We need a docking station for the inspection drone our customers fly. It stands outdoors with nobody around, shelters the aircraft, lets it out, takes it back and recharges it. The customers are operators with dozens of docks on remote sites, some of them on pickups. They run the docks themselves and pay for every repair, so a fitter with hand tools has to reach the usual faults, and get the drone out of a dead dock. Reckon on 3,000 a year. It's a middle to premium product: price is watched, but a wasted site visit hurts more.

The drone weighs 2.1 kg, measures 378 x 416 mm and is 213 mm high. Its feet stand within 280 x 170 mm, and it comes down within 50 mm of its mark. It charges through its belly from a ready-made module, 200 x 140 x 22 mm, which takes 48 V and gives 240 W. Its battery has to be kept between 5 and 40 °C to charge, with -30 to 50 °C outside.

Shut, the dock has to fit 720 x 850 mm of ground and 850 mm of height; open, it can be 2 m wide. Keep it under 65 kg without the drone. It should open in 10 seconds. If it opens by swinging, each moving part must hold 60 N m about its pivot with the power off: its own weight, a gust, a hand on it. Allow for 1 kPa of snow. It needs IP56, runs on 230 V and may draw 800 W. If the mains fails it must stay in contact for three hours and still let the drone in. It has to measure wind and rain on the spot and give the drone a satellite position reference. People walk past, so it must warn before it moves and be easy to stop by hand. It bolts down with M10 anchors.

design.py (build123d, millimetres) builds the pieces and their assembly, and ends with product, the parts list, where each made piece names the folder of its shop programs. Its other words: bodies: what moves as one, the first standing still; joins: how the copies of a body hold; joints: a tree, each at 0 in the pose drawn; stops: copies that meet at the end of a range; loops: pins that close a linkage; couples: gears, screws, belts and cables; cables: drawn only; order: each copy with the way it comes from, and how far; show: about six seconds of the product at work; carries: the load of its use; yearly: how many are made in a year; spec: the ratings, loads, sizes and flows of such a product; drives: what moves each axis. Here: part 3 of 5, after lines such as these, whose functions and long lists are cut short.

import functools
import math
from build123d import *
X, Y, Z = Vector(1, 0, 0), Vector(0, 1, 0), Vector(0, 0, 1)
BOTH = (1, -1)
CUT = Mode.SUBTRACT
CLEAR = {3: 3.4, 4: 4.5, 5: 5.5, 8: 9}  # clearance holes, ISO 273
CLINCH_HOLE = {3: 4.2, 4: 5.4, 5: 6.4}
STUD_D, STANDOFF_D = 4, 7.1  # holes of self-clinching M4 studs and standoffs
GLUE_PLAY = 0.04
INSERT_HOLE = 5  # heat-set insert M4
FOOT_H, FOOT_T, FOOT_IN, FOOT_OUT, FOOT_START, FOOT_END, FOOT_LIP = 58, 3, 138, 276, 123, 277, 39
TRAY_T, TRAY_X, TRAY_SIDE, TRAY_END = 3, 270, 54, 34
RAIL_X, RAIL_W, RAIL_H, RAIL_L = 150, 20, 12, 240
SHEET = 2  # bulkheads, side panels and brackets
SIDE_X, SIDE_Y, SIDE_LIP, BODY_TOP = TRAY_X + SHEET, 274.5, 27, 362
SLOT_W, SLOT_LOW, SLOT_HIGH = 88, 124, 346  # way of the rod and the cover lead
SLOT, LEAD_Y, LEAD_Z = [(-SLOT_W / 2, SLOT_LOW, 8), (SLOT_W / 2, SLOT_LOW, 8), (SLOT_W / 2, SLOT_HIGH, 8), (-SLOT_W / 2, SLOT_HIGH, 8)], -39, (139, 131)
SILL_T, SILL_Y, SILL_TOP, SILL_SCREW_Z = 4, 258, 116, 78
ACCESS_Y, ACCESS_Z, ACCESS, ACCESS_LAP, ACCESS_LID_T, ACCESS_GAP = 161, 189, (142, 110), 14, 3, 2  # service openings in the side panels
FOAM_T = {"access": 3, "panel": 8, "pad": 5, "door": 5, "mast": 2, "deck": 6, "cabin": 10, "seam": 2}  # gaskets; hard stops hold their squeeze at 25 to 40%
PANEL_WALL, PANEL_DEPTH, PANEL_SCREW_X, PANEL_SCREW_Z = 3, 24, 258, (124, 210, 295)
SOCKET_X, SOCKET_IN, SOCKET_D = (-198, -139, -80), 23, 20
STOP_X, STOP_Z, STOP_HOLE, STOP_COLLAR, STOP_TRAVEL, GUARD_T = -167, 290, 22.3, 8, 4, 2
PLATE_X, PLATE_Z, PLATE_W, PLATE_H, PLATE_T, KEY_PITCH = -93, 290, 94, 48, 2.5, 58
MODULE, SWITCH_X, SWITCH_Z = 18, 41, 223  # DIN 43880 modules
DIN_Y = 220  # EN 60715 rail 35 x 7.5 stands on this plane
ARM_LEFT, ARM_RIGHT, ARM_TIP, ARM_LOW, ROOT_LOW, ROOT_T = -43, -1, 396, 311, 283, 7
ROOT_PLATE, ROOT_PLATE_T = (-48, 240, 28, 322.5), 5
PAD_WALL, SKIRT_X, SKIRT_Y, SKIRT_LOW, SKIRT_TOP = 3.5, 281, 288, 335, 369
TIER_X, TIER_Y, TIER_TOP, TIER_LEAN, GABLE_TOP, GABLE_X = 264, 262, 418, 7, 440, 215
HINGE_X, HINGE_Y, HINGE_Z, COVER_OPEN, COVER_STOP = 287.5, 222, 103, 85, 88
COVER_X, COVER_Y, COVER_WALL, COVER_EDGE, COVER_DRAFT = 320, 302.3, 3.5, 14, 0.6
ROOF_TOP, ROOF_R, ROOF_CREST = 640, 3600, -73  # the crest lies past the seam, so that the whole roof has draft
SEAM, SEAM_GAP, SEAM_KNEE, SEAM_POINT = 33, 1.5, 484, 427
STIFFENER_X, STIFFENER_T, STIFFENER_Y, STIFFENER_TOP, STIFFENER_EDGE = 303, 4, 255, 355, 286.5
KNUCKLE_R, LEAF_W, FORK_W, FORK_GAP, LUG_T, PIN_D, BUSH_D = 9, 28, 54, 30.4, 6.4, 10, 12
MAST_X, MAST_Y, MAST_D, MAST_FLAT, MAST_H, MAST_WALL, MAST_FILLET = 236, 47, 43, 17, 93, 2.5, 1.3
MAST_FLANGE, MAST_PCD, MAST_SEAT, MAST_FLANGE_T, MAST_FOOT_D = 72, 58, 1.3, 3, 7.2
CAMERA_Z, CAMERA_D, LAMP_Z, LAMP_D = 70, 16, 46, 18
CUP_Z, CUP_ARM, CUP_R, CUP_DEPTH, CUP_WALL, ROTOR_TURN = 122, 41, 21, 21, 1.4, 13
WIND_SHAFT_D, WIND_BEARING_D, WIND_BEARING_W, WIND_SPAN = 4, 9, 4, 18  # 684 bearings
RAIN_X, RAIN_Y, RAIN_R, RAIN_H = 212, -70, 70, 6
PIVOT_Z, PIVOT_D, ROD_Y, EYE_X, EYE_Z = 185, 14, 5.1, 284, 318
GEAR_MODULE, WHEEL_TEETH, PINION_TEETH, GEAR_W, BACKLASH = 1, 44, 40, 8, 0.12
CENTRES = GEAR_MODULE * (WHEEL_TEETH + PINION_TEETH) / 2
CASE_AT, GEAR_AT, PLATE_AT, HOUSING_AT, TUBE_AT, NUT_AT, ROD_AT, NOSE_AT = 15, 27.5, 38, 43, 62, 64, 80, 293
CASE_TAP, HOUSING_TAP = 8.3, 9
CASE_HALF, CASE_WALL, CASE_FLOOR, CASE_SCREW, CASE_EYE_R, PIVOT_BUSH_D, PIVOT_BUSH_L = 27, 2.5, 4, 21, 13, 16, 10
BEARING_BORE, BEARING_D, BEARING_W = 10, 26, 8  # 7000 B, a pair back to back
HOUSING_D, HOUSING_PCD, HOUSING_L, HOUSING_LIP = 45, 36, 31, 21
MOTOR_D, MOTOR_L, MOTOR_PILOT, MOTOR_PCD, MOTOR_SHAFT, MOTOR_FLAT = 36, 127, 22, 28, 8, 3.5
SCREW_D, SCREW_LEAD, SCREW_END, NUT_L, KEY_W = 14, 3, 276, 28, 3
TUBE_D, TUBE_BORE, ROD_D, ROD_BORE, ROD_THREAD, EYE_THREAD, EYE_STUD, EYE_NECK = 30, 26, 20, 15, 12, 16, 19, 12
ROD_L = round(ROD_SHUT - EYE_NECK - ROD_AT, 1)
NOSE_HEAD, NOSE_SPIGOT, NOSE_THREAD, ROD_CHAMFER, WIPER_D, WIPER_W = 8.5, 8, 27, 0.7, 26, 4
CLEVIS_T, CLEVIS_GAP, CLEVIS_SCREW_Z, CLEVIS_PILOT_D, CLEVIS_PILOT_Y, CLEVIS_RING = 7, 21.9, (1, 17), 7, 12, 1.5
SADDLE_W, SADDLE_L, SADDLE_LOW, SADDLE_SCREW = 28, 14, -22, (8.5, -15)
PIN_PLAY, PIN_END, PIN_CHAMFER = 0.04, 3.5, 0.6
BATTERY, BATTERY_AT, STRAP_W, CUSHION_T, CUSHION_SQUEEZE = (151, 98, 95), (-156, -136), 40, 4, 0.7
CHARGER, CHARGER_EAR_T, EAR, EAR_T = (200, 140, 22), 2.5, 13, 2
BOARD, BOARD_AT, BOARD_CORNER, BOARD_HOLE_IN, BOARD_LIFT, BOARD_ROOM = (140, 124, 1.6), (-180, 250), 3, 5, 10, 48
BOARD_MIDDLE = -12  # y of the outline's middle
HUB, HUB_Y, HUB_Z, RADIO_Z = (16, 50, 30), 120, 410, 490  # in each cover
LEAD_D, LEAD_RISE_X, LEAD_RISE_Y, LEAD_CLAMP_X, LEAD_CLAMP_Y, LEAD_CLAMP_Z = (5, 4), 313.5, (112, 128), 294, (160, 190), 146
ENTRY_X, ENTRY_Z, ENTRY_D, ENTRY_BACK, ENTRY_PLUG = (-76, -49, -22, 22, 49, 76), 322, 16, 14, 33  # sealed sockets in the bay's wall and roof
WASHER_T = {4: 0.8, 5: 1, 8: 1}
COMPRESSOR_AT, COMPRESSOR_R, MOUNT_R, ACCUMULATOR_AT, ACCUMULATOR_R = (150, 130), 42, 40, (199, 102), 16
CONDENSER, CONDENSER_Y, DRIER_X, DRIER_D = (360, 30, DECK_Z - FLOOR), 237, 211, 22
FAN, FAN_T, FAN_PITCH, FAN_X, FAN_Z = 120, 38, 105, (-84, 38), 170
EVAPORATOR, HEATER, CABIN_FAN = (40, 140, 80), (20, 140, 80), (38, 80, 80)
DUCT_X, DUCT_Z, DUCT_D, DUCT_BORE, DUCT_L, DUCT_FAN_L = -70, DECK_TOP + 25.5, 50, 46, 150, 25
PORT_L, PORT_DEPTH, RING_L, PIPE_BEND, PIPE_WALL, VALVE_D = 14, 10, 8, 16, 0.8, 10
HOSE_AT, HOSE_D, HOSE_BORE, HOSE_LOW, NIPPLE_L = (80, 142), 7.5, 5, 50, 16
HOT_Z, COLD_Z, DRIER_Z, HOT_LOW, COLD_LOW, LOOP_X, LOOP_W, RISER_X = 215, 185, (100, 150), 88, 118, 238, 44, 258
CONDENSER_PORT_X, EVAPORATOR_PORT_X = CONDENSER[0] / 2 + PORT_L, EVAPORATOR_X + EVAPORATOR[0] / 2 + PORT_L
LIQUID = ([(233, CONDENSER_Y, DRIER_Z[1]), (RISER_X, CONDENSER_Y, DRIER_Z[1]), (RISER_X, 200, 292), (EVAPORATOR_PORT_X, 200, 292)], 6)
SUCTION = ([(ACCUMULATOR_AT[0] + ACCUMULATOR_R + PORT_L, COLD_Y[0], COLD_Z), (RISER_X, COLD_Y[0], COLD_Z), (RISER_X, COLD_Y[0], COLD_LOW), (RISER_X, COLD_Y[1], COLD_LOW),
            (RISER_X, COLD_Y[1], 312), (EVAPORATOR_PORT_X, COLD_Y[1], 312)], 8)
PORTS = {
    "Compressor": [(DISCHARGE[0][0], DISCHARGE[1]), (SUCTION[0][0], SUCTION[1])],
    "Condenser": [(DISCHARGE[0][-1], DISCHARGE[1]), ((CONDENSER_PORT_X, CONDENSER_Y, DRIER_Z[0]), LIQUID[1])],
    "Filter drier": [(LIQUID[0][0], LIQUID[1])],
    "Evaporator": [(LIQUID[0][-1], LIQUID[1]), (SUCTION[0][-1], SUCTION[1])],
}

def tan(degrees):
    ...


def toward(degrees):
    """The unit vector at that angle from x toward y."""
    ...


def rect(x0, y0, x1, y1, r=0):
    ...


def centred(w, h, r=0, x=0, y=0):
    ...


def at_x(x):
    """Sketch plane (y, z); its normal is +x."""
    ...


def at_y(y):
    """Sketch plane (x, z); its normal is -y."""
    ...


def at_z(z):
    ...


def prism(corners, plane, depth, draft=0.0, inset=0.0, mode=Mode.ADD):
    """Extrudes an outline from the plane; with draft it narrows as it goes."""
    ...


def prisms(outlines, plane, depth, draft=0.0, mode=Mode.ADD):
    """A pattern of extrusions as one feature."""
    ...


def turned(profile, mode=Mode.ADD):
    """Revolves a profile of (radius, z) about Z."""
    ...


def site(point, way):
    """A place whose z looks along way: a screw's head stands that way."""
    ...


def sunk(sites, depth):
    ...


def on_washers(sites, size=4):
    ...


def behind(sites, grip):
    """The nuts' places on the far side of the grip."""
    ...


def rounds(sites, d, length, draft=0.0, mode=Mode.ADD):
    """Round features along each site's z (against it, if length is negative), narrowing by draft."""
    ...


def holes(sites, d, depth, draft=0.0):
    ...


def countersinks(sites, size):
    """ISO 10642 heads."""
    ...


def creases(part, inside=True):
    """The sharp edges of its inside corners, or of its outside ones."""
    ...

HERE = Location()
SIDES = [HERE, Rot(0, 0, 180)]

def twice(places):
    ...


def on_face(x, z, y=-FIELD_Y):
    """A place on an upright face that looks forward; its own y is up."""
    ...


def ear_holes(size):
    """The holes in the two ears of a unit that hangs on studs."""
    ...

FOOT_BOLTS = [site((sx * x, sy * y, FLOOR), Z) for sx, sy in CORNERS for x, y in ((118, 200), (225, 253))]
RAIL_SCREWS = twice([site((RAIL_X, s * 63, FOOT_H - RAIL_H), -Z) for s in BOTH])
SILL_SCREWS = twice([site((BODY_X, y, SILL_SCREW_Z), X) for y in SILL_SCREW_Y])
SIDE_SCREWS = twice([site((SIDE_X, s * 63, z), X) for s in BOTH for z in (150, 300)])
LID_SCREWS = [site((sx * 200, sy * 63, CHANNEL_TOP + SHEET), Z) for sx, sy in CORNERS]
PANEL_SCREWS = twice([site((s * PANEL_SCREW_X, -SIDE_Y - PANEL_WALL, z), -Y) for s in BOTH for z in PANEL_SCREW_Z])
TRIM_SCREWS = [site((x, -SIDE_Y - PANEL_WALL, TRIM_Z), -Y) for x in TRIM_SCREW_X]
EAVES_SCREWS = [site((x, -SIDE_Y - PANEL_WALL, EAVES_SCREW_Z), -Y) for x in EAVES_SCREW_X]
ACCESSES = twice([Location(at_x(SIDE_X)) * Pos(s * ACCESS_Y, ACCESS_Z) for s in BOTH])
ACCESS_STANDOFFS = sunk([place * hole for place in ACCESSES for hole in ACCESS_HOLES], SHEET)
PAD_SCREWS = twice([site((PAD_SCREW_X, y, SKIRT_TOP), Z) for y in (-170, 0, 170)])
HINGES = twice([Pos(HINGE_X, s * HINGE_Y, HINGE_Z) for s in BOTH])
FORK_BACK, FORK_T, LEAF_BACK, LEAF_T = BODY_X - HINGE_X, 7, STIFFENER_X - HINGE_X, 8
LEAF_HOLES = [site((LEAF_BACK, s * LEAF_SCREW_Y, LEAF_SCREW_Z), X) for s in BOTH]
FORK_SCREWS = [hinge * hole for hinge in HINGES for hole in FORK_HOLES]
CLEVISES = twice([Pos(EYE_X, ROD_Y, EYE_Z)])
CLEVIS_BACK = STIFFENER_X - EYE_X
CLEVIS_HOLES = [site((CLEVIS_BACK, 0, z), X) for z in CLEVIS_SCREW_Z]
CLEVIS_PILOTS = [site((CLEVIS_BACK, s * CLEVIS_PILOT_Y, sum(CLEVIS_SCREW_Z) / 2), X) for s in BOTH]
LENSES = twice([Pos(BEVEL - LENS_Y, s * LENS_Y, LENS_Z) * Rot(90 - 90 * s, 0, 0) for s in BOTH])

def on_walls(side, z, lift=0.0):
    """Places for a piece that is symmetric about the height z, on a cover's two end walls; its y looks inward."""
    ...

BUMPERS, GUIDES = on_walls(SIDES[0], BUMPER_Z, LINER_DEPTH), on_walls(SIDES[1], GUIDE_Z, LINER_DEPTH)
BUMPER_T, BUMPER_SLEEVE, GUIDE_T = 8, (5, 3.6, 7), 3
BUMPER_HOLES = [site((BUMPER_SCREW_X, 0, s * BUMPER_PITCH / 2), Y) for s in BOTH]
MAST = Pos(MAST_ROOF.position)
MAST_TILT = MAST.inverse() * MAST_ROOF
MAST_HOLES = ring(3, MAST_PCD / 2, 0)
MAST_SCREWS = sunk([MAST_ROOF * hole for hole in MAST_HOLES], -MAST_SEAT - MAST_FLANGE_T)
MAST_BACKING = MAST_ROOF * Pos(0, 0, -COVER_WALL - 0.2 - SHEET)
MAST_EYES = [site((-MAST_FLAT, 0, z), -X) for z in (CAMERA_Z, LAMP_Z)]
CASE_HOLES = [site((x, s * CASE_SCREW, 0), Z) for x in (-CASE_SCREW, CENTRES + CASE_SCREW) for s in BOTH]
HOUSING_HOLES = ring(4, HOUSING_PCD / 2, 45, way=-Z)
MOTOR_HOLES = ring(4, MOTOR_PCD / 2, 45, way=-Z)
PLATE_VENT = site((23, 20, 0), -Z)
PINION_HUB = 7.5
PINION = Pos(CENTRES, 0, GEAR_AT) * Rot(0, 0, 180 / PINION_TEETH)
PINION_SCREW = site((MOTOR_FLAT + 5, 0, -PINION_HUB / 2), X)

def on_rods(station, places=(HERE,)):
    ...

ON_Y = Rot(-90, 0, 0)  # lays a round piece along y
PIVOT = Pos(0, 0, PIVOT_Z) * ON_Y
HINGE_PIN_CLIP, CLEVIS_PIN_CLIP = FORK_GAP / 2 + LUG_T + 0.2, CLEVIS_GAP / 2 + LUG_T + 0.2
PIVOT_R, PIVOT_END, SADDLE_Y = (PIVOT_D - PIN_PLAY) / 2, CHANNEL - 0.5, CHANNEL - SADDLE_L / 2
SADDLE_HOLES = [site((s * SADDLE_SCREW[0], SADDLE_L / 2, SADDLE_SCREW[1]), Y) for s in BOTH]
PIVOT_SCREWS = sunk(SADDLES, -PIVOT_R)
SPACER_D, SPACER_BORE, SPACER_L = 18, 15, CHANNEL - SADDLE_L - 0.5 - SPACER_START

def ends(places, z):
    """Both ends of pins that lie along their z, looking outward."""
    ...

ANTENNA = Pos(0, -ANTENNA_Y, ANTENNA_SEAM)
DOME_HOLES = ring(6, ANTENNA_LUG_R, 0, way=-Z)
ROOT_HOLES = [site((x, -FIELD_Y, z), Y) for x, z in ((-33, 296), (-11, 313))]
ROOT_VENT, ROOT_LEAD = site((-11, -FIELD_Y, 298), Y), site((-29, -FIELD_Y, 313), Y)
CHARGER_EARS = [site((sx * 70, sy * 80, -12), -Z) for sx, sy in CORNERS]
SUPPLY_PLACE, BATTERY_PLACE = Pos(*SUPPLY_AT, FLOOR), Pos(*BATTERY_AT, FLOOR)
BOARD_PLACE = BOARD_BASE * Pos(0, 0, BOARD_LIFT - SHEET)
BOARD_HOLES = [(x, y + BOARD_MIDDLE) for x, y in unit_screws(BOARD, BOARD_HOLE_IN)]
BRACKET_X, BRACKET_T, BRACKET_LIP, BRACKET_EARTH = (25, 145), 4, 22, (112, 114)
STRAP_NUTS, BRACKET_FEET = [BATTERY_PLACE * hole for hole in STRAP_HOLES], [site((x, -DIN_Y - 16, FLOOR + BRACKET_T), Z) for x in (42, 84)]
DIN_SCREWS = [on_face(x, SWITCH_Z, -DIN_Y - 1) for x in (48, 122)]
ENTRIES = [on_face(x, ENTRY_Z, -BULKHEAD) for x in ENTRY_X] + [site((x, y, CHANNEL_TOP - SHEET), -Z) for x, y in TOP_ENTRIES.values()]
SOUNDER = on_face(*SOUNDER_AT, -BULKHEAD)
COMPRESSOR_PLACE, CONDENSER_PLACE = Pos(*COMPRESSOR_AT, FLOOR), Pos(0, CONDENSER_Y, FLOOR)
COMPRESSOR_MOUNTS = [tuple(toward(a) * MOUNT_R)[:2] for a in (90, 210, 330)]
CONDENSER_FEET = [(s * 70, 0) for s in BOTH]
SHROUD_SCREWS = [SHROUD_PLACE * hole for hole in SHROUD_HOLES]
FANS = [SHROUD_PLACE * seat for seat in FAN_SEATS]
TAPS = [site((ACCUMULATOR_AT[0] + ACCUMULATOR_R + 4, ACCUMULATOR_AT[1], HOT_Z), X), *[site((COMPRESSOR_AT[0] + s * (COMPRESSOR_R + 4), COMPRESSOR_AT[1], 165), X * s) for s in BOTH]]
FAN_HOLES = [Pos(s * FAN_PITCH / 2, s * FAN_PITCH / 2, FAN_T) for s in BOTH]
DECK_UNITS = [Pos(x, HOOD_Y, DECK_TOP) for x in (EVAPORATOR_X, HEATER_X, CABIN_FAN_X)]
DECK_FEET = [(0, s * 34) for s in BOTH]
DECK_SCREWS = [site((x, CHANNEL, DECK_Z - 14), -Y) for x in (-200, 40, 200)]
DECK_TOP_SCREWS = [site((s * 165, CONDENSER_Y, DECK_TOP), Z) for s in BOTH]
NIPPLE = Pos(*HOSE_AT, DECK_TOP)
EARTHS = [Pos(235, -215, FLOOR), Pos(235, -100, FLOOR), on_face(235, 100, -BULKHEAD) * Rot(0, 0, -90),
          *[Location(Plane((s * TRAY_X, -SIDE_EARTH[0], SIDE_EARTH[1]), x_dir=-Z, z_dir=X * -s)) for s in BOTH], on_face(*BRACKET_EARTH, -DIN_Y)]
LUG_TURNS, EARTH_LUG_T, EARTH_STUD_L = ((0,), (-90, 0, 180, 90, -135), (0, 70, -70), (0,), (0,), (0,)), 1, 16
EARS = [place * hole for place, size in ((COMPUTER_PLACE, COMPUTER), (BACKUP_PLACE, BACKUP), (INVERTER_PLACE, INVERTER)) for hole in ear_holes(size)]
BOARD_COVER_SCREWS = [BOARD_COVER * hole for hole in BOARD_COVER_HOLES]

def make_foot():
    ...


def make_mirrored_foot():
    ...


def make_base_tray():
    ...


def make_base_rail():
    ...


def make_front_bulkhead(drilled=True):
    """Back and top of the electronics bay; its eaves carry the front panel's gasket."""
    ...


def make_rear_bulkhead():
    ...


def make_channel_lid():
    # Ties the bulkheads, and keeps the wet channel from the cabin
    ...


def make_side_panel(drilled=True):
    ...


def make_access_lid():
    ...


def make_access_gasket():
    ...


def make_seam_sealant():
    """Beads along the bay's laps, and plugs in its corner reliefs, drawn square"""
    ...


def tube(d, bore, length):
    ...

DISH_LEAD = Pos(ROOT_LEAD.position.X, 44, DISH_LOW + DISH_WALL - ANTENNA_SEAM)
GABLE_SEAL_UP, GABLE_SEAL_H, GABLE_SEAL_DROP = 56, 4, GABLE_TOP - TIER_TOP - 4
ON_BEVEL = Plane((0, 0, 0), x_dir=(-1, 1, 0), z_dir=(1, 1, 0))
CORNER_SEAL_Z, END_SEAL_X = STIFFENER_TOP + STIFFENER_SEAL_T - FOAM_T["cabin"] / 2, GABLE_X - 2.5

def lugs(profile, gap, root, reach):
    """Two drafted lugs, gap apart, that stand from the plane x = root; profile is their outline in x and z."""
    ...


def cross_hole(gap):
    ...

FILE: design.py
def heel(x):
    """A point of the leaf's heel, which lands on the fork's base at COVER_STOP: the stop of a cover that is freed from its rod"""
    angle = math.radians(COVER_STOP)
    return x, (FORK_BACK + FORK_T - x * math.cos(angle)) / math.sin(angle)


LEAF = [(-KNUCKLE_R, -KNUCKLE_R, KNUCKLE_R), (5, -KNUCKLE_R, 8), (*heel(8.5), 1), (*heel(LEAF_BACK), 0.5),
        (LEAF_BACK, 27, 1), (LEAF_BACK - LEAF_T, 27, 1), (LEAF_BACK - LEAF_T, KNUCKLE_R, 3), (-KNUCKLE_R, KNUCKLE_R, KNUCKLE_R)]


def make_hinge_leaf():
    with BuildPart() as leaf:
        prism(LEAF, at_y(LEAF_W / 2), LEAF_W)
        holes([site((0, LEAF_W / 2, 0), Y)], BUSH_D, LEAF_W)
        holes(LEAF_HOLES, 5, LEAF_T)
    return leaf.part


def make_clevis(drilled=True):
    # Two screws under the middle hatch free the cover from its rod; two pointed pilots find the stiffener's holes, and carry the freed rod
    with BuildPart() as clevis:
        prism(rect(-19, -14, 19, 25, 5), at_x(CLEVIS_BACK), -CLEVIS_T, 2)
        add(lugs([(CLEVIS_BACK, -13), (CLEVIS_BACK, 19), (-10, 8.6, 8), (-10, -9.4, 8)], CLEVIS_GAP, CLEVIS_BACK - CLEVIS_T, -10 - CLEVIS_BACK + CLEVIS_T))
        rounds(CLEVIS_PILOTS, CLEVIS_PILOT_D, STIFFENER_T, 2)
        rounds(sunk(CLEVIS_PILOTS, -STIFFENER_T), CLEVIS_PILOT_D - 2 * STIFFENER_T * tan(2), 5, 22)
        if drilled:
            holes(cross_hole(CLEVIS_GAP), PIN_D, CLEVIS_GAP + 2 * LUG_T)
            holes(CLEVIS_HOLES, 5, CLEVIS_T)
    return clevis.part


E_CLIP = {8: (16, 1)}  # DIN 6799 by groove: outside, thickness


def grooved_pin(d, clip_at, groove):
    """A pin about its middle, with a DIN 6799 groove near each end."""
    r, end, width = (d - PIN_PLAY) / 2, clip_at + PIN_END, E_CLIP[groove][1] + 0.1
    half = [(r, clip_at), (groove / 2, clip_at), (groove / 2, clip_at + width), (r, clip_at + width), (r, end - PIN_CHAMFER), (r - PIN_CHAMFER, end), (0, end)]
    with BuildPart() as pin:
        turned([*[(x, -z) for x, z in half[::-1]], *half])
    return pin.part


def make_hinge_pin():
    return grooved_pin(PIN_D, HINGE_PIN_CLIP, 8)


def make_clevis_pin():
    return grooved_pin(PIN_D, CLEVIS_PIN_CLIP, 8)


PIVOT_HOLES = [PIVOT.inverse() * screw for screw in PIVOT_SCREWS]


def make_pivot_shaft():
    # Both drives are pushed onto it on the bench; a screw at each end draws it into a saddle
    half = [(PIVOT_R, PIVOT_END - PIN_CHAMFER), (PIVOT_R - PIN_CHAMFER, PIVOT_END), (0, PIVOT_END)]
    with BuildPart() as shaft:
        turned([*[(x, -z) for x, z in half[::-1]], *half])
        holes(PIVOT_HOLES, CLEAR[5], PIVOT_D)
        countersinks(PIVOT_HOLES, 5)
    return shaft.part


VEE, VEE_FLOOR = PIVOT_R * math.sqrt(2), -PIVOT_R - 0.3

SADDLE = [(s * x, z, r) for s in BOTH for x, z, r in [(SADDLE_W / 2, SADDLE_LOW, 1), (SADDLE_W / 2, 1, 1), (VEE + 1, 1, 0.5), (VEE + VEE_FLOOR, VEE_FLOOR, 0.5)][::s]]
SADDLE_TAP = [Pos(0, 0, VEE_FLOOR)]


def make_pivot_saddle():
    # A V block on each wall of the channel, about the shaft's axis
    with BuildPart() as saddle:
        prism(SADDLE, at_y(SADDLE_L / 2), SADDLE_L)
        holes(SADDLE_HOLES, 5, SADDLE_L)
        holes(sunk(SADDLE_TAP, -0.2), 5, VEE_FLOOR - SADDLE_LOW + 0.2)
    return saddle.part


def make_pivot_spacer():
    return tube(SPACER_D, SPACER_BORE, SPACER_L)


# Wind and rain gauge

MAST_SECTION = [(-MAST_FLAT, -MAST_D / 2, 12), (MAST_D / 2 - 1, -MAST_D / 2, MAST_D / 2), (MAST_D / 2 - 1, MAST_D / 2, MAST_D / 2), (-MAST_FLAT, MAST_D / 2, 12)]


def mast_body(inset):
    with BuildPart() as body:
        prism(MAST_SECTION, at_z(-6), MAST_H + 6 - inset, 0.6, inset - 0.3)
        fillet(body.faces().sort_by(Axis.Z)[-1].edges(), MAST_FILLET + MAST_WALL - inset)
    return body.part


def make_mast(drilled=True):
    low = MAST_H - WIND_SPAN
    with BuildPart() as foot:
        rounds([Pos(0, 0, -10)], MAST_FLANGE, 25)
        prism(centred(100, 100), Plane(MAST_TILT).offset(MAST_SEAT), MAST_FLANGE_T, mode=Mode.INTERSECT)
    with BuildPart() as stops:  # they stand on the roof, and so set the gasket's squeeze
        rounds([Pos((MAST_TILT * hole).position + Z * 3) for hole in MAST_HOLES], MAST_FOOT_D + 0.1, -6, 1)
        split(bisect_by=Plane(MAST_TILT).offset(-0.1), keep=Keep.TOP)
    with BuildPart() as mast:
        add(mast_body(0))
        split(bisect_by=Plane(MAST_TILT).offset(MAST_SEAT), keep=Keep.TOP)
        add(foot.part)
        add(mast_body(MAST_WALL), mode=CUT)
        # Seats of the two bearings
        rounds([Pos(0, 0, MAST_H - 1)], 14, 1 - WIND_SPAN, 1)
        fillet(creases(mast.part), MAST_FILLET)
        add(stops.part)
        holes([Pos(0, 0, MAST_H), site((0, 0, low), -Z)], WIND_BEARING_D + GLUE_PLAY, WIND_BEARING_W)
        holes([Pos(0, 0, MAST_H - WIND_BEARING_W)], 7.4, WIND_SPAN - 2 * WIND_BEARING_W, 0.6)
        if drilled:
            holes(sunk([MAST.inverse() * screw for screw in MAST_SCREWS], -0.1), CLEAR[4], MAST_FLANGE_T + MAST_SEAT + 0.4)
            for eye, d in zip(sunk(MAST_EYES, -1), (CAMERA_D, LAMP_D)):
                holes([eye], d, 8)
    return mast.part


def mast_ring(t, bore, screw_hole):
    with BuildPart() as disc:
        add(tube(MAST_FLANGE, bore, t))
        rounds(MAST_HOLES, screw_hole, t, mode=CUT)
    return disc.part


def make_mast_gasket():
    return mast_ring(FOAM_T["mast"], 36, MAST_FOOT_D + 0.4)


def make_mast_backing():
    return mast_ring(SHEET, 20, CLINCH_HOLE[4])


WIND_COLLAR, WIND_COLLAR_D, WIND_SEAT_D, WIND_SHAFT_LOW, WIND_SHAFT_TOP = 3, 5.4, WIND_SHAFT_D - GLUE_PLAY, -WIND_SPAN - 7, 14


def make_wind_shaft():
    # z = 0 is the top of the upper bearing
    r, collar, seat = WIND_SHAFT_D / 2, WIND_COLLAR_D / 2, WIND_SEAT_D / 2
    with BuildPart() as shaft:
        turned([(0, WIND_SHAFT_LOW), (r - 0.4, WIND_SHAFT_LOW), (r, WIND_SHAFT_LOW + 0.4), (r, 0),
                (collar, 0), (collar, WIND_COLLAR), (seat, WIND_COLLAR), (seat, WIND_SHAFT_TOP - 0.4), (seat - 0.4, WIND_SHAFT_TOP), (0, WIND_SHAFT_TOP)])
    return shaft.part


CAP_R, CAP_LOW, HUB_R, ARM_D, SPIGOT_D, CUP_LIP = 25, -6, 5.8, 5, 4, 2.7
CUP_LEVEL = CUP_Z - MAST_H
CAP_TOP, CAP_BORE = CUP_LEVEL + 6, [site((0, 0, WIND_COLLAR), -Z)]
ARM_SOCKETS = [site(toward(120 * k) * HUB_R + Z * CUP_LEVEL, toward(120 * k)) for k in range(3)]
CUPS = [Rot(0, 0, 120 * k) * Pos(CUP_ARM, CUP_LIP, CUP_LEVEL) * Rot(90, 0, 0) for k in range(3)]  # z from the mouth to the point


def make_rotor_cap(drilled=True):
    """Carries the cups, and laps the mast as a labyrinth."""
    with BuildPart() as cap:
        turned([(0, WIND_COLLAR), (HUB_R, WIND_COLLAR), (CAP_R - 2.4, 1.2, 1), (CAP_R - 2.2, CAP_LOW), (CAP_R, CAP_LOW), (CAP_R - 0.2, 3.4, 2), (HUB_R + 0.35, WIND_COLLAR + 2.3, 1), (HUB_R - 0.1, CAP_TOP, 2), (0, CAP_TOP)])
        holes(CAP_BORE, WIND_SHAFT_D - 0.3, CAP_TOP - WIND_COLLAR - 3, 0.6)
        if drilled:
            holes(CAP_BORE, WIND_SHAFT_D, WIND_SHAFT_TOP - WIND_COLLAR + 2)
            holes(sunk(ARM_SOCKETS, -0.5), SPIGOT_D, HUB_R + 0.5)
    return cap.part


def cup_body(inset):
    with BuildPart() as cone:
        turned([(0, 0), (CUP_R - inset, 0), (CUP_R - 1.05 * inset, CUP_LIP + 1.8 - 0.4 * inset, 4 - inset), (3, CUP_DEPTH - inset, 4 - inset), (0, CUP_DEPTH - inset)])
    return cone.part


def make_wind_cup():
    shoulder = site((HUB_R + 0.1 - CUP_ARM, 0, CUP_LIP), X)
    with BuildPart() as cup:
        add(cup_body(0))
        rounds([shoulder], ARM_D, CUP_ARM - CUP_R - HUB_R + 2.5)
        rounds([shoulder], SPIGOT_D - 0.06, 2 - HUB_R)
        add(cup_body(CUP_WALL), mode=CUT)
    return cup.part


RAIN_SAG = RAIN_R**2 / (2 * ROOF_R)
RAIN_ROOM = [(0, -1), (RAIN_R - 4, -1), (RAIN_R - 6, RAIN_H - 2.5, 1), (0, RAIN_H - 2.5)]


def make_rain_plate():
    """Drops ring on it, and a piezo disc beneath counts them."""
    with BuildPart() as plate:
        turned([(0, 0), (RAIN_R, 0), (RAIN_R - 0.05, 1.8), (RAIN_R - 3, RAIN_H, 2.5), (0, RAIN_H)])
        turned(RAIN_ROOM, CUT)
        turned(rect(RAIN_R - 15, RAIN_H - 0.6, RAIN_R - 13.5, RAIN_H), CUT)
    return plate.part


# Drive rod. Each piece stands on its station, with z along the rod.

CASE_PLAN = rect(-CASE_HALF, -CASE_HALF, CENTRES + CASE_HALF, CASE_HALF, 6)


def case_room(grow=0.0):
    with BuildPart() as room:
        prism(CASE_PLAN, at_z(PLATE_AT), CASE_AT + CASE_FLOOR - grow - PLATE_AT, 2.2, CASE_WALL - grow)
    return room.part


def make_gear_case(drilled=True):
    r, rim = CASE_EYE_R, sunk(CASE_HOLES, -PLATE_AT)
    with BuildPart() as eye:
        prism(centred(60, 7), at_z(CASE_AT + 1), -CASE_AT - r - 1, 1.1)
        prism([(-20, CASE_AT + 1), (-9, -r, r - 1), (9, -r, r - 1), (20, CASE_AT + 1)], at_y(5), 10, mode=Mode.INTERSECT)
    with BuildPart() as case:
        prism(CASE_PLAN, at_z(PLATE_AT), CASE_AT - PLATE_AT, 1.2)
        add(case_room(), mode=CUT)
        rounds(rim, 8.4, CASE_AT + 2 - PLATE_AT, -2)
        add(eye.part)
        holes(rim, 3, 9.5, 1.5)
        holes(behind(rim, PLATE_AT - CASE_AT), 5.6, 10.5, 3)
        if drilled:
            holes(rim, 4, CASE_TAP)
            holes(rim, 3.3, CASE_TAP + 1.3)
            holes([site((0, 5, 0), Y)], PIVOT_BUSH_D, 10)
    return case.part


PLATE_MOTOR_HOLES = [Pos(CENTRES, 0) * hole for hole in MOTOR_HOLES]


def make_gear_plate():
    # Case, motor and housing are bedded on it in liquid gasket
    t = HOUSING_AT - PLATE_AT
    with BuildPart() as plate:
        prism(CASE_PLAN, at_z(0), t)
        rounds([HERE], HOUSING_LIP, t, mode=CUT)
        rounds([Pos(CENTRES, 0)], MOTOR_PILOT, t, mode=CUT)
        rounds(CASE_HOLES, CLEAR[4], t, mode=CUT)
        holes(PLATE_MOTOR_HOLES, CLEAR[3], t)
        holes(HOUSING_HOLES, CLEAR[4], t)
        countersinks(HOUSING_HOLES, 4)
        holes([PLATE_VENT], 8, t)
    return plate.part


HOUSING_NECK, SOCKET_BORE, LEAD_IN = 36, TUBE_D + 0.1, 0.5


def make_bearing_housing():
    seat, step, c = 2 * BEARING_W, TUBE_AT - HOUSING_AT, LEAD_IN
    with BuildPart() as housing:
        turned([(BEARING_D / 2 + c, 0), (HOUSING_D / 2 - c, 0), (HOUSING_D / 2, c), (HOUSING_D / 2, step), (HOUSING_NECK / 2, step), (HOUSING_NECK / 2, HOUSING_L - c), (HOUSING_NECK / 2 - c, HOUSING_L),
                (SOCKET_BORE / 2 + c, HOUSING_L), (SOCKET_BORE / 2, HOUSING_L - c), (SOCKET_BORE / 2, step), (HOUSING_LIP / 2, step), (HOUSING_LIP / 2, seat), (BEARING_D / 2, seat), (BEARING_D / 2, c)])
        holes(HOUSING_HOLES, 4, HOUSING_TAP)
        holes(HOUSING_HOLES, 3.3, HOUSING_TAP + 3)
    return housing.part


def gear_outline(teeth):
    """Involute teeth of 20 degrees, the first on x."""
    pitch = GEAR_MODULE * teeth / 2
    base, root, tip = pitch * math.cos(math.radians(20)), pitch - 1.25 * GEAR_MODULE, pitch + GEAR_MODULE
    involute = lambda r: math.tan(a := math.acos(min(base / r, 1))) - a
    half = lambda r: math.degrees((math.pi * GEAR_MODULE / 2 - BACKLASH) / (2 * pitch) + involute(pitch) - involute(r))
    flank = lambda k, s: [toward(360 * k / teeth + s * half(r)) * r for r in (root, pitch, tip)]
    edges = []
    for k in range(teeth):
        up, down = flank(k, -1), flank(k, 1)[::-1]
        edges += [Edge.make_three_point_arc(*up), Edge.make_line(up[-1], down[0]), Edge.make_three_point_arc(*down), Edge.make_line(down[-1], flank(k + 1, -1)[0])]
    return Face(Wire(edges))


WHEEL_HUB, WHEEL_CHAMFER, KEY_TOP = 16, 0.7, BEARING_BORE / 2 + 1.4


def make_screw_wheel():
    length = HOUSING_AT - GEAR_AT
    with BuildPart() as wheel:
        extrude(gear_outline(WHEEL_TEETH), GEAR_W, dir=Z)
        turned([(0, GEAR_W), (WHEEL_HUB / 2, GEAR_W), (WHEEL_HUB / 2, length - WHEEL_CHAMFER), (WHEEL_HUB / 2 - WHEEL_CHAMFER, length), (0, length)])
        rounds([HERE], BEARING_BORE, length, mode=CUT)
        prism(rect(0, -KEY_W / 2, KEY_TOP, KEY_W / 2), at_z(0), length, mode=CUT)  # DIN 6885
    return wheel.part


PINION_HUB_D = 18


def make_motor_pinion():
    with BuildPart() as pinion:
        extrude(gear_outline(PINION_TEETH), GEAR_W, dir=Z)
        rounds([HERE], PINION_HUB_D, -PINION_HUB)
        rounds([Pos(0, 0, -PINION_HUB)], MOTOR_SHAFT, PINION_HUB + GEAR_W, mode=CUT)
        holes(sunk([PINION_SCREW], -1), 4, 8)
    return pinion.part


TUBE_L, TUBE_TAP = NOSE_AT - TUBE_AT, NOSE_SPIGOT + 2


def make_guide_tube():
    with BuildPart() as guide:
        add(tube(TUBE_D, TUBE_BORE, TUBE_L))
        holes([Pos(0, 0, TUBE_L)], NOSE_THREAD, TUBE_TAP)
    return guide.part


def make_push_rod():
    with BuildPart() as rod:
        r, c = ROD_D / 2, ROD_CHAMFER
        turned([(ROD_BORE / 2, 0), (r - c, 0), (r, c), (r, ROD_L - c), (r - c, ROD_L), (ROD_BORE / 2, ROD_L)])
        holes([Pos(0, 0, ROD_L)], EYE_THREAD, EYE_STUD + 2)
    return rod.part


NOSE_RELIEF, NOSE_BORE, NOSE_GROOVE, NOSE_GROOVE_AT, NOSE_GROOVE_W = 2, ROD_D + 0.2, ROD_D + 3.3, 0.6, 2.65


def make_nose():
    """Screws into the tube, guides the rod, and holds its sealing ring and its wiper."""
    spigot, bore, c = NOSE_THREAD / 2, NOSE_BORE / 2, LEAD_IN
    with BuildPart() as nose:
        turned([(bore, -NOSE_SPIGOT), (spigot - 0.7, -NOSE_SPIGOT), (spigot, 0.7 - NOSE_SPIGOT), (spigot, -NOSE_RELIEF), (spigot - 0.8, -NOSE_RELIEF), (spigot - 0.8, 0),
                (TUBE_D / 2, 0), (TUBE_D / 2, NOSE_HEAD - c), (TUBE_D / 2 - c, NOSE_HEAD), (bore, NOSE_HEAD)])
        turned(rect(0, NOSE_GROOVE_AT, NOSE_GROOVE / 2, NOSE_GROOVE_AT + NOSE_GROOVE_W), CUT)
        holes([Pos(0, 0, NOSE_HEAD)], WIPER_D, WIPER_W)
    return nose.part


EYE_RELIEF, EYE_DOME = 2.15, 8


def make_rod_eye():
    """About the middle of its pin."""
    r, thread, end = ROD_D / 2, EYE_THREAD / 2, -EYE_NECK - EYE_STUD
    with BuildPart() as eye:
        turned([(0, end), (thread - 0.7, end), (thread, end + 0.7), (thread, -EYE_NECK - EYE_RELIEF), (thread - 0.8, -EYE_NECK - EYE_RELIEF), (thread - 0.8, -EYE_NECK), (r, -EYE_NECK), (r, r, EYE_DOME), (0, r)])
        holes([site((0, r, 0), Y)], BUSH_D, ROD_D)
    return eye.part


# Standard parts. A screw's origin is the face that bears on the work.


@functools.cache
def socket_screw(d, length, head, key):
    """head: its profile, from the shank round to the axis."""
    top = head[-1][1]
    with BuildPart() as screw:
        turned([(0, -length), (d / 2 - 0.12 * d, -length), (d / 2, 0.12 * d - length), *head])
        prism([tuple(toward(60 * k) * key / math.sqrt(3))[:2] for k in range(6)], at_z(top), -0.33 * d, mode=CUT)
    return screw.part


def cap_screw(d, length):
    r = {4: 3.5, 5: 4.25}[d]
    return socket_screw(d, length, ((d / 2, 0), (r, 0), (r, 0.9 * d), (r - 0.09 * d, d), (0, d)), d - 1)  # ISO 4762


def button_screw(d, length):
    return socket_screw(d, length, ((d / 2, 0), (0.95 * d, 0), (0.95 * d, 0.1 * d), (0.8 * d, 0.32 * d), (0.42 * d, 0.55 * d), (0, 0.55 * d)), d / 2 + 0.5)  # ISO 7380


def sunk_screw(d, length):
    return socket_screw(d, length, ((d / 2, -0.62 * d), (1.12 * d, 0), (0, 0)), d / 2 + 0.5)  # ISO 10642


@functools.cache
def tapping_screw(d, length):
    with BuildPart() as screw:
        turned([(0, -length), (0.1 * d, -length), (d / 2, 0.8 * d - length), (d / 2, 0), (0.95 * d, 0), (0.95 * d, 0.48 * d), (0.62 * d, 0.83 * d), (0, 0.83 * d)])
        for w, h in ((d, 0.2 * d), (0.2 * d, d)):
            prism(centred(w, h), at_z(0.83 * d), -0.4 * d, mode=CUT)
    return screw.part


def hexagon(flats):
    return [tuple(toward(60 * k) * flats / math.sqrt(3))[:2] for k in range(6)]


@functools.cache
def hex_nut(d, flats, h, collar=0.0):
    with BuildPart() as nut:
        prism(hexagon(flats), at_z(0), h)
        if collar:
            rounds([Pos(0, 0, h)], flats - 0.8, collar, 20)
        rounds([HERE], d, h + collar, mode=CUT)
    return nut.part


def make_foot_bolt():
    with BuildPart() as bolt:
        prism(hexagon(13), at_z(0), 5.3)
        rounds([HERE], 8, -20)
    return bolt.part


def make_set_screw():
    with BuildPart() as screw:
        turned([(0, -5), (1.55, -5), (2, -4.5), (2, 0), (0, 0)])
        prism(hexagon(2), at_z(0), -2, mode=CUT)
    return screw.part


@functools.cache
def stepped(*steps, bore=0):
    """A round piece of steps (diameter, from z, to z)."""
    with BuildPart() as piece:
        for d, low, high in steps:
            rounds([Pos(0, 0, low)], d, high - low)
        if bore:
            rounds([Pos(0, 0, -500)], bore, 1000, mode=CUT)
    return piece.part


def clinch_nut(d):
    return stepped((CLINCH_HOLE[d], -0.9, 0), ({4: 7.9, 5: 8.7}[d], 0, 2), bore=d)


def nylon_washer():
    return stepped((9, 0, WASHER_T[4]), bore=4.3)


def make_insert():
    return stepped((INSERT_HOLE, -8, 0), bore=4)


@functools.cache
def e_clip(groove):
    outside, t = E_CLIP[groove]
    with BuildPart() as clip:
        add(tube(outside, groove, t))
        prism(rect(0, -0.4 * groove, outside, 0.4 * groove), at_z(0), t, mode=CUT)
    return clip.part


@functools.cache
def o_ring(bore, cord):
    with BuildPart() as seal:
        Torus((bore + cord) / 2, cord / 2)
    return seal.part


def make_entry_socket():
    """Goes into its hole from inside the bay, so that the plug on its lead passes no wall."""
    return stepped((ENTRY_D, -13, 0), (22, 0, 3), (ENTRY_D, 3, ENTRY_BACK))


def make_entry_plug():
    r = ENTRY_D / 2
    with BuildPart() as body:
        turned([(0, -ENTRY_PLUG), (6, -ENTRY_PLUG), (r, -20), (r + 2, -19), (r + 2, -7), (r, -7), (r, -13), (0, -13)])
    return body.part




def tapped(spots, d=4, depth=9):
    holes([site((x, y, 0), -Z) for x, y in spots], d, depth)


def boxed_unit(size, spots, fins=0):
    """A housing that stands on z = 0, with tapped holes beneath and cooling grooves on top."""
    with BuildPart() as unit:
        prism(centred(size[0], size[1], 3), at_z(0), size[2])
        if fins:
            prisms([centred(3, size[1] - 20, 0, (k - (fins - 1) / 2) * 9) for k in range(fins)], at_z(size[2]), -5, mode=CUT)
        if spots:
            tapped(spots)
    return unit.part


def eared_unit(size, fins):
    """A housing with an ear at each end."""
    with BuildPart() as unit:
        add(boxed_unit(size, (), fins))
        prism(centred(size[0] + 2 * EAR, size[1], 3), at_z(0), EAR_T)
        rounds(ear_holes(size), CLEAR[4] + 0.5, EAR_T, mode=CUT)
    return unit.part


def make_battery():
    with BuildPart() as battery:
        prism(centred(BATTERY[0], BATTERY[1], 4), at_z(0), BATTERY[2])
        fillet(battery.faces().sort_by(Axis.Z)[-1].edges(), 2)
        for s in BOTH:
            prism(centred(8, 6.3, 0, 60, s * 30), at_z(BATTERY[2]), 6)
    return battery.part


def ports(name, place):
    """A unit's sockets for the pipes; a ring is crimped over the mouth of each."""
    for mouth, d in PORTS[name]:
        port = place.inverse() * site(mouth, X)
        rounds([port], d + 2, -PORT_L - 6)
        holes([port], d, PORT_DEPTH)


COMPRESSOR_TAPS = [COMPRESSOR_PLACE.inverse() * tap for tap in TAPS]


def make_compressor():
    with BuildPart() as accumulator:
        turned([(0, 60), (ACCUMULATOR_R, 60, 6), (ACCUMULATOR_R, 168, 6), (0, 168)])
    with BuildPart() as compressor:
        rounds([Pos(*mount) for mount in COMPRESSOR_MOUNTS], 18, 14)
        turned([(0, 14), (MOUNT_R + 10, 14), (MOUNT_R + 10, 17), (COMPRESSOR_R, 17), (COMPRESSOR_R, 172, 12), (0, 172)])
        add(Pos(Vector(ACCUMULATOR_AT) - Vector(COMPRESSOR_AT)) * accumulator.part)
        ports("Compressor", COMPRESSOR_PLACE)
        rounds(COMPRESSOR_TAPS, VALVE_D + 4, -8)
        holes(COMPRESSOR_TAPS, VALVE_D, 10)
        tapped(COMPRESSOR_MOUNTS)
    return compressor.part


def screwed_in(d, length):
    """A valve or switch with a hexagon and a threaded tail."""
    with BuildPart() as body:
        prism(hexagon(14), at_z(0), 6)
        add(stepped((VALVE_D, -7, 0), (d, 6, length)))
    return body.part


def make_condenser():
    w, t, h = CONDENSER
    with BuildPart() as coil:
        prism(centred(w, t), at_z(0), h)
        prisms([centred(w - 60, 6, 0, 0, 20 + 12 * k) for k in range(14)], at_y(t / 2), 6, mode=CUT)
        tapped(CONDENSER_FEET)
        holes(CONDENSER_TAPS, 4, 9)
        ports("Condenser", CONDENSER_PLACE)
    return coil.part


CONDENSER_TAPS = [CONDENSER_PLACE.inverse() * s for s in sunk(DECK_TOP_SCREWS + SHROUD_SCREWS, SHEET)]
DRIER_PLACE = Pos(DRIER_X, CONDENSER_Y, DRIER_Z[0])


def make_filter_drier():
    """Its tail goes into the condenser's outlet."""
    r, top = DRIER_D / 2, DRIER_Z[1] - DRIER_Z[0] + 12
    with BuildPart() as drier:
        turned([(0, -12), (r, -12, 6), (r, top, 6), (0, top)])
        rounds([site((0, 0, 0), -X)], LIQUID[1], DRIER_X - CONDENSER_PORT_X + PORT_DEPTH)
        ports("Filter drier", DRIER_PLACE)
    return drier.part


def make_evaporator():
    with BuildPart() as coil:
        add(boxed_unit(EVAPORATOR, DECK_FEET))
        ports("Evaporator", DECK_UNITS[0])
        rounds([DECK_UNITS[0].inverse() * NIPPLE], HOSE_BORE + 0.5, -NIPPLE_L)
        holes([DECK_UNITS[0].inverse() * NIPPLE], HOSE_BORE - 1, NIPPLE_L)
    return coil.part


def fan(size, t, plane):
    """Frame, hub and blades of an axial fan, which blows along the plane's normal."""
    with BuildPart() as frame:
        prism(centred(size, size, 4), plane, t)
        rounds([Location(plane)], size - 5, t, mode=CUT)
        rounds([Location(plane) * Pos(0, 0, 3)], 0.4 * size, t - 6)
        for k in range(7):
            blade = Location(plane) * Pos(0, 0, t / 2) * Rot(0, 0, 360 * k / 7) * Rot(40, 0, 0)
            prism(rect(0.1 * size, -0.14 * size, size / 2 - 1.8, 0.14 * size), Plane(blade), 1.2)
        prism(centred(size, size, 4), plane, t, mode=Mode.INTERSECT)
    return frame.part


def make_condenser_fan():
    with BuildPart() as unit:
        add(fan(FAN, FAN_T, Plane.XY))
        holes(FAN_HOLES, CLEAR[4], FAN_T)
    return unit.part


def make_duct_fan():
    with BuildPart() as unit:
        add(fan(DUCT_BORE + 1, DUCT_FAN_L, Plane.XY))
        rounds([HERE], DUCT_BORE - GLUE_PLAY, DUCT_FAN_L, mode=Mode.INTERSECT)
    return unit.part


def make_cabin_fan():
    t, size, _ = CABIN_FAN
    with BuildPart() as unit:
        add(fan(size, t, Plane((-t / 2, 0, size / 2), x_dir=Y, z_dir=X)))
        tapped(DECK_FEET)
    return unit.part


def make_charger():
    with BuildPart() as charger:
        prism(centred(CHARGER[0], CHARGER[1], 10), at_z(-0.5), -CHARGER[2])
        for ear in CHARGER_EARS:
            prism(centred(14, 22, 5, ear.position.X, math.copysign(76, ear.position.Y)), at_z(ear.position.Z), CHARGER_EAR_T)
        holes(CHARGER_EARS, 4, CHARGER_EAR_T)
    return charger.part


def make_din_rail():
    """EN 60715, 35 x 7.5; its back is z = 0."""
    half = [(12.5, 1), (12.5, 7.5), (17.5, 7.5), (17.5, 6.5), (13.5, 6.5), (13.5, 0)]
    with BuildPart() as rail:
        prism([*half, *[(-y, z) for y, z in half[::-1]]], at_x(BRACKET_X[0] + 8), BRACKET_X[1] - BRACKET_X[0] - 14)
        holes([Pos(screw.position.X, 0, 1) for screw in DIN_SCREWS], CLEAR[4], 1)
    return rail.part


def din_module(poles, lever):
    """DIN 43880 housing on the rail; x = 0 is its left side."""
    half = [(17.5, 7.5), (17.5, 6.5), (16, 6.5), (16, 4), (41, 4), (41, 51), (22.5, 51), (22.5, 63)]
    with BuildPart() as module:
        prism([*half, *[(-y, z) for y, z in half[::-1]]], at_x(0.1), poles * MODULE - 0.2)
        for k in range(poles):
            prism(centred(12, 8 if lever else 12, 1, (k + 0.5) * MODULE, -6 if lever else 9), at_z(63), 7 if lever else 0.8)
    return module.part


def make_socket():
    return stepped((16, -20, -3), (24, -3, 0), (SOCKET_D, 0, 12), (16, 12, 24))


def plug(d, length):
    """Screws onto a socket; the latch faces forward."""
    with BuildPart() as body:
        turned([(0, -length), (6, -length), (d / 2 - 2, 5 - length), (d / 2 - 2, 16 - length), (d / 2 - 4, 17 - length), (d / 2, 22 - length), (d / 2, -30), (d / 2 - 1, -28), (d / 2 - 1, -6), (8, -6), (8, -20), (0, -20)])
        prism(centred(9, 15, 2, 0, -18), at_y(-8.6), d / 2 - 7)
    return body.part


def make_socket_cap():
    with BuildPart() as cap:
        turned([(0, -34), (10, -34, 3), (11, -12), (8, -12), (8, -20), (0, -20)])
    return cap.part


def make_stop_guard():
    with BuildPart() as guard:
        prism(centred(44, 69, 16), at_z(0), 24, 2)
        prism(centred(44, 69, 16), at_z(GUARD_T), 30, inset=3.5, mode=CUT)
        prism([(-21, 26), (-14, 7, 6), (14, 7, 6), (21, 26)], at_x(-30), 60, mode=CUT)
        rounds([HERE], STOP_HOLE, GUARD_T, mode=CUT)
    return guard.part


def make_stop_switch():
    with BuildPart() as body:
        add(stepped((21, -48, -14), (22, -14, GUARD_T), (29, GUARD_T, STOP_COLLAR)))
        holes([Pos(0, 0, STOP_COLLAR)], 14.1, 14 + STOP_TRAVEL)
    return body.part


def make_stop_mushroom():
    low = STOP_COLLAR + STOP_TRAVEL
    with BuildPart() as head:
        turned([(0, STOP_COLLAR - 14), (7, STOP_COLLAR - 14), (7, low), (18, low), (18, low + 7, 3), (0, low + 10)])
    return head.part


def panel_key(w, h, r, proud):
    """A sealed key or lamp, set in the service plate from behind."""
    with BuildPart() as key:
        prism(centred(w, h, r), at_z(0), PLATE_T + proud)
        prism(centred(w + 3, 21, 2), at_z(0), -10)
        if r < 3:
            holes([Pos(0, 0, PLATE_T + proud)], 4, 0.6)
    return key.part


def flat_unit(w, h, t, r=1):
    with BuildPart() as unit:
        prism(centred(w, h, r), at_z(0), t)
    return unit.part


def camera(d, length):
    with BuildPart() as body:
        turned([(0, -length), (d / 2 - 0.05, -length), (d / 2 - 0.05, -0.5), (d / 2 - 2, -0.5), (d / 2 - 3.5, -2), (0, -1)])
    return body.part


def make_earth_lug():
    with BuildPart() as lug:
        prism(rect(-4.5, -4.5, 16, 4.5, 4), at_z(0), EARTH_LUG_T)
        rounds([HERE], 4.3, EARTH_LUG_T, mode=CUT)
    return lug.part


def make_edge_grommet():
    """Sits in the corner of a side panel's slot, and grips the cover's two leads."""
    with BuildPart(mode=Mode.PRIVATE) as edge:
        prism(rect(-SLOT_W, 0, 0, SLOT_HIGH), at_x(-SHEET / 2), SHEET)
        prism(SLOT, at_x(-SHEET / 2), SHEET, mode=CUT)
    with BuildPart() as grommet:
        prism(rect(-SLOT_W / 2 - 2.5, SLOT_LOW - 3, LEAD_Y + 6, LEAD_Z[0] + 7, 2), at_x(-3), 6)
        add(edge.part, mode=CUT)
        for z, d in zip(LEAD_Z, LEAD_D):
            holes([site((3, LEAD_Y, z), X)], d + 0.6, 6)
    return grommet.part


def make_lead_clamp():
    with BuildPart() as clamp:
        prism(rect(LEAD_CLAMP_X - 5, LEAD_CLAMP_Y[0] - 7, STIFFENER_X, LEAD_CLAMP_Y[1] + 7), at_z(-4), 8)
        for d, y in zip(LEAD_D, LEAD_CLAMP_Y):
            holes([Pos(LEAD_CLAMP_X, y, 4)], d + 0.2, 8)
    return clamp.part


def make_gear_motor():
    """Stands on its face; gear, motor, brake and encoder follow along z."""
    with BuildPart() as motor:
        add(stepped((MOTOR_PILOT - 0.1, -2, 0), (MOTOR_D, 0, 38), (MOTOR_D - 1, 38, 97), (MOTOR_D, 97, 115), (MOTOR_D - 4, 115, MOTOR_L)))
        holes([site((0, 0, -2), -Z)], MOTOR_SHAFT + 0.04, 16)
        holes(MOTOR_HOLES, 3, 7)
    return motor.part


def make_motor_shaft():
    low = GEAR_AT - PINION_HUB - HOUSING_AT
    with BuildPart() as shaft:
        add(stepped((MOTOR_SHAFT, low, 14)))
        prism(rect(MOTOR_FLAT, -5, 5, 5), at_z(low), 17, mode=CUT)
    return shaft.part


JOURNAL_AT, KEY_AT, KEY_L, KEY_FLOOR = 21, 35.5, 10, BEARING_BORE / 2 - 1.8


def make_lead_screw():
    shoulder = HOUSING_AT + 2 * BEARING_W
    with BuildPart() as screw:
        add(stepped((BEARING_BORE, JOURNAL_AT, shoulder), (SCREW_D, shoulder, SCREW_END)))
        prism(centred(KEY_W, KEY_L, KEY_W / 2, 0, KEY_AT), at_x(KEY_FLOOR), 3, mode=CUT)
    return screw.part


def make_key():
    with BuildPart() as key:
        prism(centred(KEY_W, KEY_L, KEY_W / 2, 0, KEY_AT), at_x(KEY_FLOOR), KEY_W)  # DIN 6885 A
    return key.part


def make_screw_nut():
    with BuildPart() as nut:
        add(tube(TUBE_BORE - 0.2, SCREW_D, NUT_L))
        holes([Pos(0, 0, NUT_L)], ROD_D, ROD_THREAD)
    return nut.part


def make_limit_switch():
    with BuildPart() as switch:
        add(tube(TUBE_D + 2, TUBE_D, 8))
        prism(rect(-TUBE_D / 2 - 6, -3, -TUBE_D / 2 - 0.5, 3), at_z(-6), 20)
    return switch.part


def make_control_board():
    with BuildPart() as board:
        prism(centred(BOARD[0], BOARD[1], BOARD_CORNER, 0, BOARD_MIDDLE), at_z(0), BOARD[2])
        rounds([Pos(*spot) for spot in BOARD_HOLES], 3.2, BOARD[2], mode=CUT)
    return board.part


# Places that follow from others

FAN_SCREWS = [place * hole for place in FANS for hole in FAN_HOLES]
SILL_NUTS = behind(SILL_SCREWS, SILL_T + SHEET + TRAY_T) + behind(FORK_SCREWS, FORK_T + SILL_T + SHEET + TRAY_T)
FLOOR_NUTS = behind(TRIM_SCREWS, PANEL_WALL + TRAY_T)
STUDS, EARTH_STUDS = sunk(EARS, SHEET), sunk(EARTHS[:2], TRAY_T) + sunk(EARTHS[2:5], SHEET) + sunk(EARTHS[5:], BRACKET_T)
STUD_NUTS, EARTH_NUTS = sunk(EARS, -EAR_T), [stud * Pos(0, 0, WASHER_T[4] + len(turns) * EARTH_LUG_T) for stud, turns in zip(EARTHS, LUG_TURNS)]
SHROUD_NUTS = behind(FAN_SCREWS, FAN_T + SHEET)
RINGS = {d: [(unit, site(mouth, X) * Pos(0, 0, -RING_L)) for unit, mouths in PORTS.items() for mouth, size in mouths if size == d] for d in (LIQUID[1], SUCTION[1])}
ENTRY_NUTS = behind([*ENTRIES, SOUNDER], SHEET)

ACCESS_SCREWS = sunk(ACCESS_STANDOFFS, -SHEET - ACCESS_GAP - ACCESS_LID_T)
RAIL_NUTS = behind(RAIL_SCREWS, RAIL_H + TRAY_T + SHEET)
BULKHEAD_NUTS = behind(SIDE_SCREWS + LID_SCREWS + BOARD_COVER_SCREWS, 2 * SHEET) + behind(EAVES_SCREWS, PANEL_WALL + SHEET)
SIDE_NUTS = behind(PANEL_SCREWS, PANEL_WALL + SHEET) + behind(PAD_SCREWS, SKIRT_TOP - BODY_TOP + SHEET)
DECK_NUTS, BRACKET_NUTS = behind(DECK_SCREWS, 2 * SHEET), behind(DIN_SCREWS, 1 + BRACKET_T) + BRACKET_FEET
MAST_NUTS = behind([MAST_BACKING * hole for hole in MAST_HOLES], 0)
FOOT_NUTS = behind(FOOT_BOLTS, TRAY_T + FOOT_T)
BOARD_SCREWS = [BOARD_PLACE * Pos(*spot, BOARD[2]) for spot in BOARD_HOLES]
CUSHIONS = sunk([BATTERY_PLACE * Pos(0, 0, BATTERY[2]), *[BATTERY_PLACE * Pos(s * BATTERY[0] / 2, 0, BATTERY[2] / 2) * Rot(0, 90 * s, 0) for s in BOTH]], CUSHION_SQUEEZE)
DIN_RAIL = on_face(0, SWITCH_Z, -DIN_Y)
HINGE_AXES, CLEVIS_AXES = [hinge * ON_Y for hinge in HINGES], [clevis * ON_Y for clevis in CLEVISES]
HINGE_BUSHES = ends(HINGE_AXES, LEAF_W / 2)
HINGE_CLIPS = [end * Rot(0, 0, 90 * (-1) ** k) for k, end in enumerate(ends(HINGE_AXES, HINGE_PIN_CLIP))]
CLEVIS_CLIPS, CLEVIS_RINGS = ends(CLEVIS_AXES, CLEVIS_PIN_CLIP), ends(CLEVIS_AXES, ROD_D / 2 + 0.42 * CLEVIS_RING)
CASE_VENTS = on_rods(HOUSING_AT - ROOT_T, [PLATE_VENT])
THRUST_BEARINGS = on_rods(HOUSING_AT, [Pos(0, 0, k * BEARING_W) for k in range(2)])
WIND_BEARINGS = [MAST * Pos(0, 0, MAST_H - z) for z in (WIND_BEARING_W, WIND_SPAN)]
ROTOR = MAST * Pos(0, 0, MAST_H) * Rot(0, 0, ROTOR_TURN)
LIMIT_SWITCHES = on_rods(0, [Pos(0, 0, z) for z in (82, 262)])
CASE_SCREWS, HOUSING_SCREWS, MOTOR_SCREWS = on_rods(HOUSING_AT, CASE_HOLES), on_rods(PLATE_AT, HOUSING_HOLES), on_rods(PLATE_AT, PLATE_MOTOR_HOLES)
SET_SCREWS = on_rods(0, [PINION * PINION_SCREW])
BUMPER_SLEEVES = [place * hole for place in BUMPERS for hole in BUMPER_HOLES]
BUMPER_SCREWS = sunk(BUMPER_SLEEVES, -BUMPER_SLEEVE[2])
GUIDE_SCREWS = sunk([place * hole for place in GUIDES for hole in BUMPER_HOLES], -GUIDE_T)
DOME_SCREWS = sunk([ANTENNA * hole for hole in DOME_HOLES], -3)
LEAD_BUSHES = [ANTENNA * DISH_LEAD, *behind([ROOT_LEAD], ROOT_T + 0.2), *sunk([ROOT_LEAD], -PANEL_WALL - ROOT_PLATE_T)]
ROOT_SCREWS = sunk(ROOT_HOLES, -PANEL_WALL - ROOT_PLATE_T)
FLIPPED = [HERE, Rot(0, 180, 0)]  # the leads run alike in both covers
LIGHTS = [lens * Pos(-(COVER_WALL - 0.5) * math.sqrt(2), 0, 0) * Location(ON_BEVEL) * Rot(180, 0, 0) for lens in LENSES]
RADIO_ANTENNAS = twice([site((COVER_X - COVER_WALL, s * HUB_Y, RADIO_Z), -X) for s in BOTH])
CORNER_SEALS = twice([Pos(0, 0, CORNER_SEAL_Z) * Rot(a, 0, 0) for a in (180, 0)])
END_SEALS = twice([Pos(END_SEAL_X + FOAM_T["cabin"] / 2, 0, 0) * Rot(0, 0, a) for a in (180, 0)])
GABLE_PITCH, SEAM_BLOCK_Z = math.degrees(math.atan(GABLE_SEAL_DROP / GABLE_X)), SKIRT_TOP + GABLE_SEAL_UP + GABLE_SEAL_H - 1
SEAM_BLOCKS = [place * Rot(0, GABLE_PITCH * s, 0) for side in SIDES for place, s in zip(on_walls(side, SEAM_BLOCK_Z), BOTH)]
SEAM_CORNERS = [Pos(FOAM_T["seam"] / 2 - SEAM - SEAM_GAP, 0, 0) * side for side in SIDES]
POST_GASKETS = [SIDES[1] * on_face(s * PANEL_SCREW_X, PANEL_SCREW_Z[-1], -SIDE_Y) for s in BOTH]


def each(places, piece):
    return [place * piece for place in places]


if __name__ == "__main__":
    assembly = Compound(children=[
        HERE * make_base_tray(),  # Base tray-1
        *each(SIDES, make_foot()),  # Foot
        *each(SIDES, make_mirrored_foot()),  # Mirrored foot
        *each(FOOT_BOLTS, stepped((14, 0, WASHER_T[8]), bore=8.7)),  # Foot washer
        *each(on_washers(FOOT_BOLTS, 8), make_foot_bolt()),  # Foot bolt
        *each(FOOT_NUTS, hex_nut(8, 13, 6.8, 2.4)),  # Foot nut
        *each(twice([Pos(RAIL_X, 0, FOOT_H - RAIL_H)]), make_base_rail()),  # Base rail
        *each(RAIL_SCREWS, sunk_screw(5, 20)),  # Rail screw, thread lock
        *each(RAIL_NUTS, clinch_nut(5)),  # Rail nut
        *each(SILL_NUTS, clinch_nut(5)),  # Sill nut
        *each(FLOOR_NUTS, clinch_nut(4)),  # Floor nut
        HERE * make_front_bulkhead(),  # Front bulkhead-1
        HERE * make_rear_bulkhead(),  # Rear bulkhead-1
        *each(BULKHEAD_NUTS, clinch_nut(4)),  # Bulkhead nut
        HERE * make_channel_lid(),  # Channel lid-1
        *each(LID_SCREWS, button_screw(4, 8)),  # Lid screw, thread lock
        *each(SIDES, make_side_panel()),  # Side panel
        *each(SIDE_NUTS, clinch_nut(4)),  # Side nut
        *each(SIDE_SCREWS, button_screw(4, 8)),  # Side screw, thread lock
        *each([Pos(s * (TRAY_X + SHEET / 2), 0) for s in BOTH], make_edge_grommet()),  # Edge grommet
        HERE * make_seam_sealant(),  # Seam sealant-1
        *each(ACCESS_STANDOFFS, stepped((STANDOFF_D, 0, SHEET + ACCESS_GAP), bore=4)),  # Access standoff
        *each(ACCESSES, make_access_gasket()),  # Access gasket
        *each(sunk(ACCESSES, -ACCESS_GAP), make_access_lid()),  # Access lid
        *each(ACCESS_SCREWS, button_screw(4, 8)),  # Access screw, thread lock
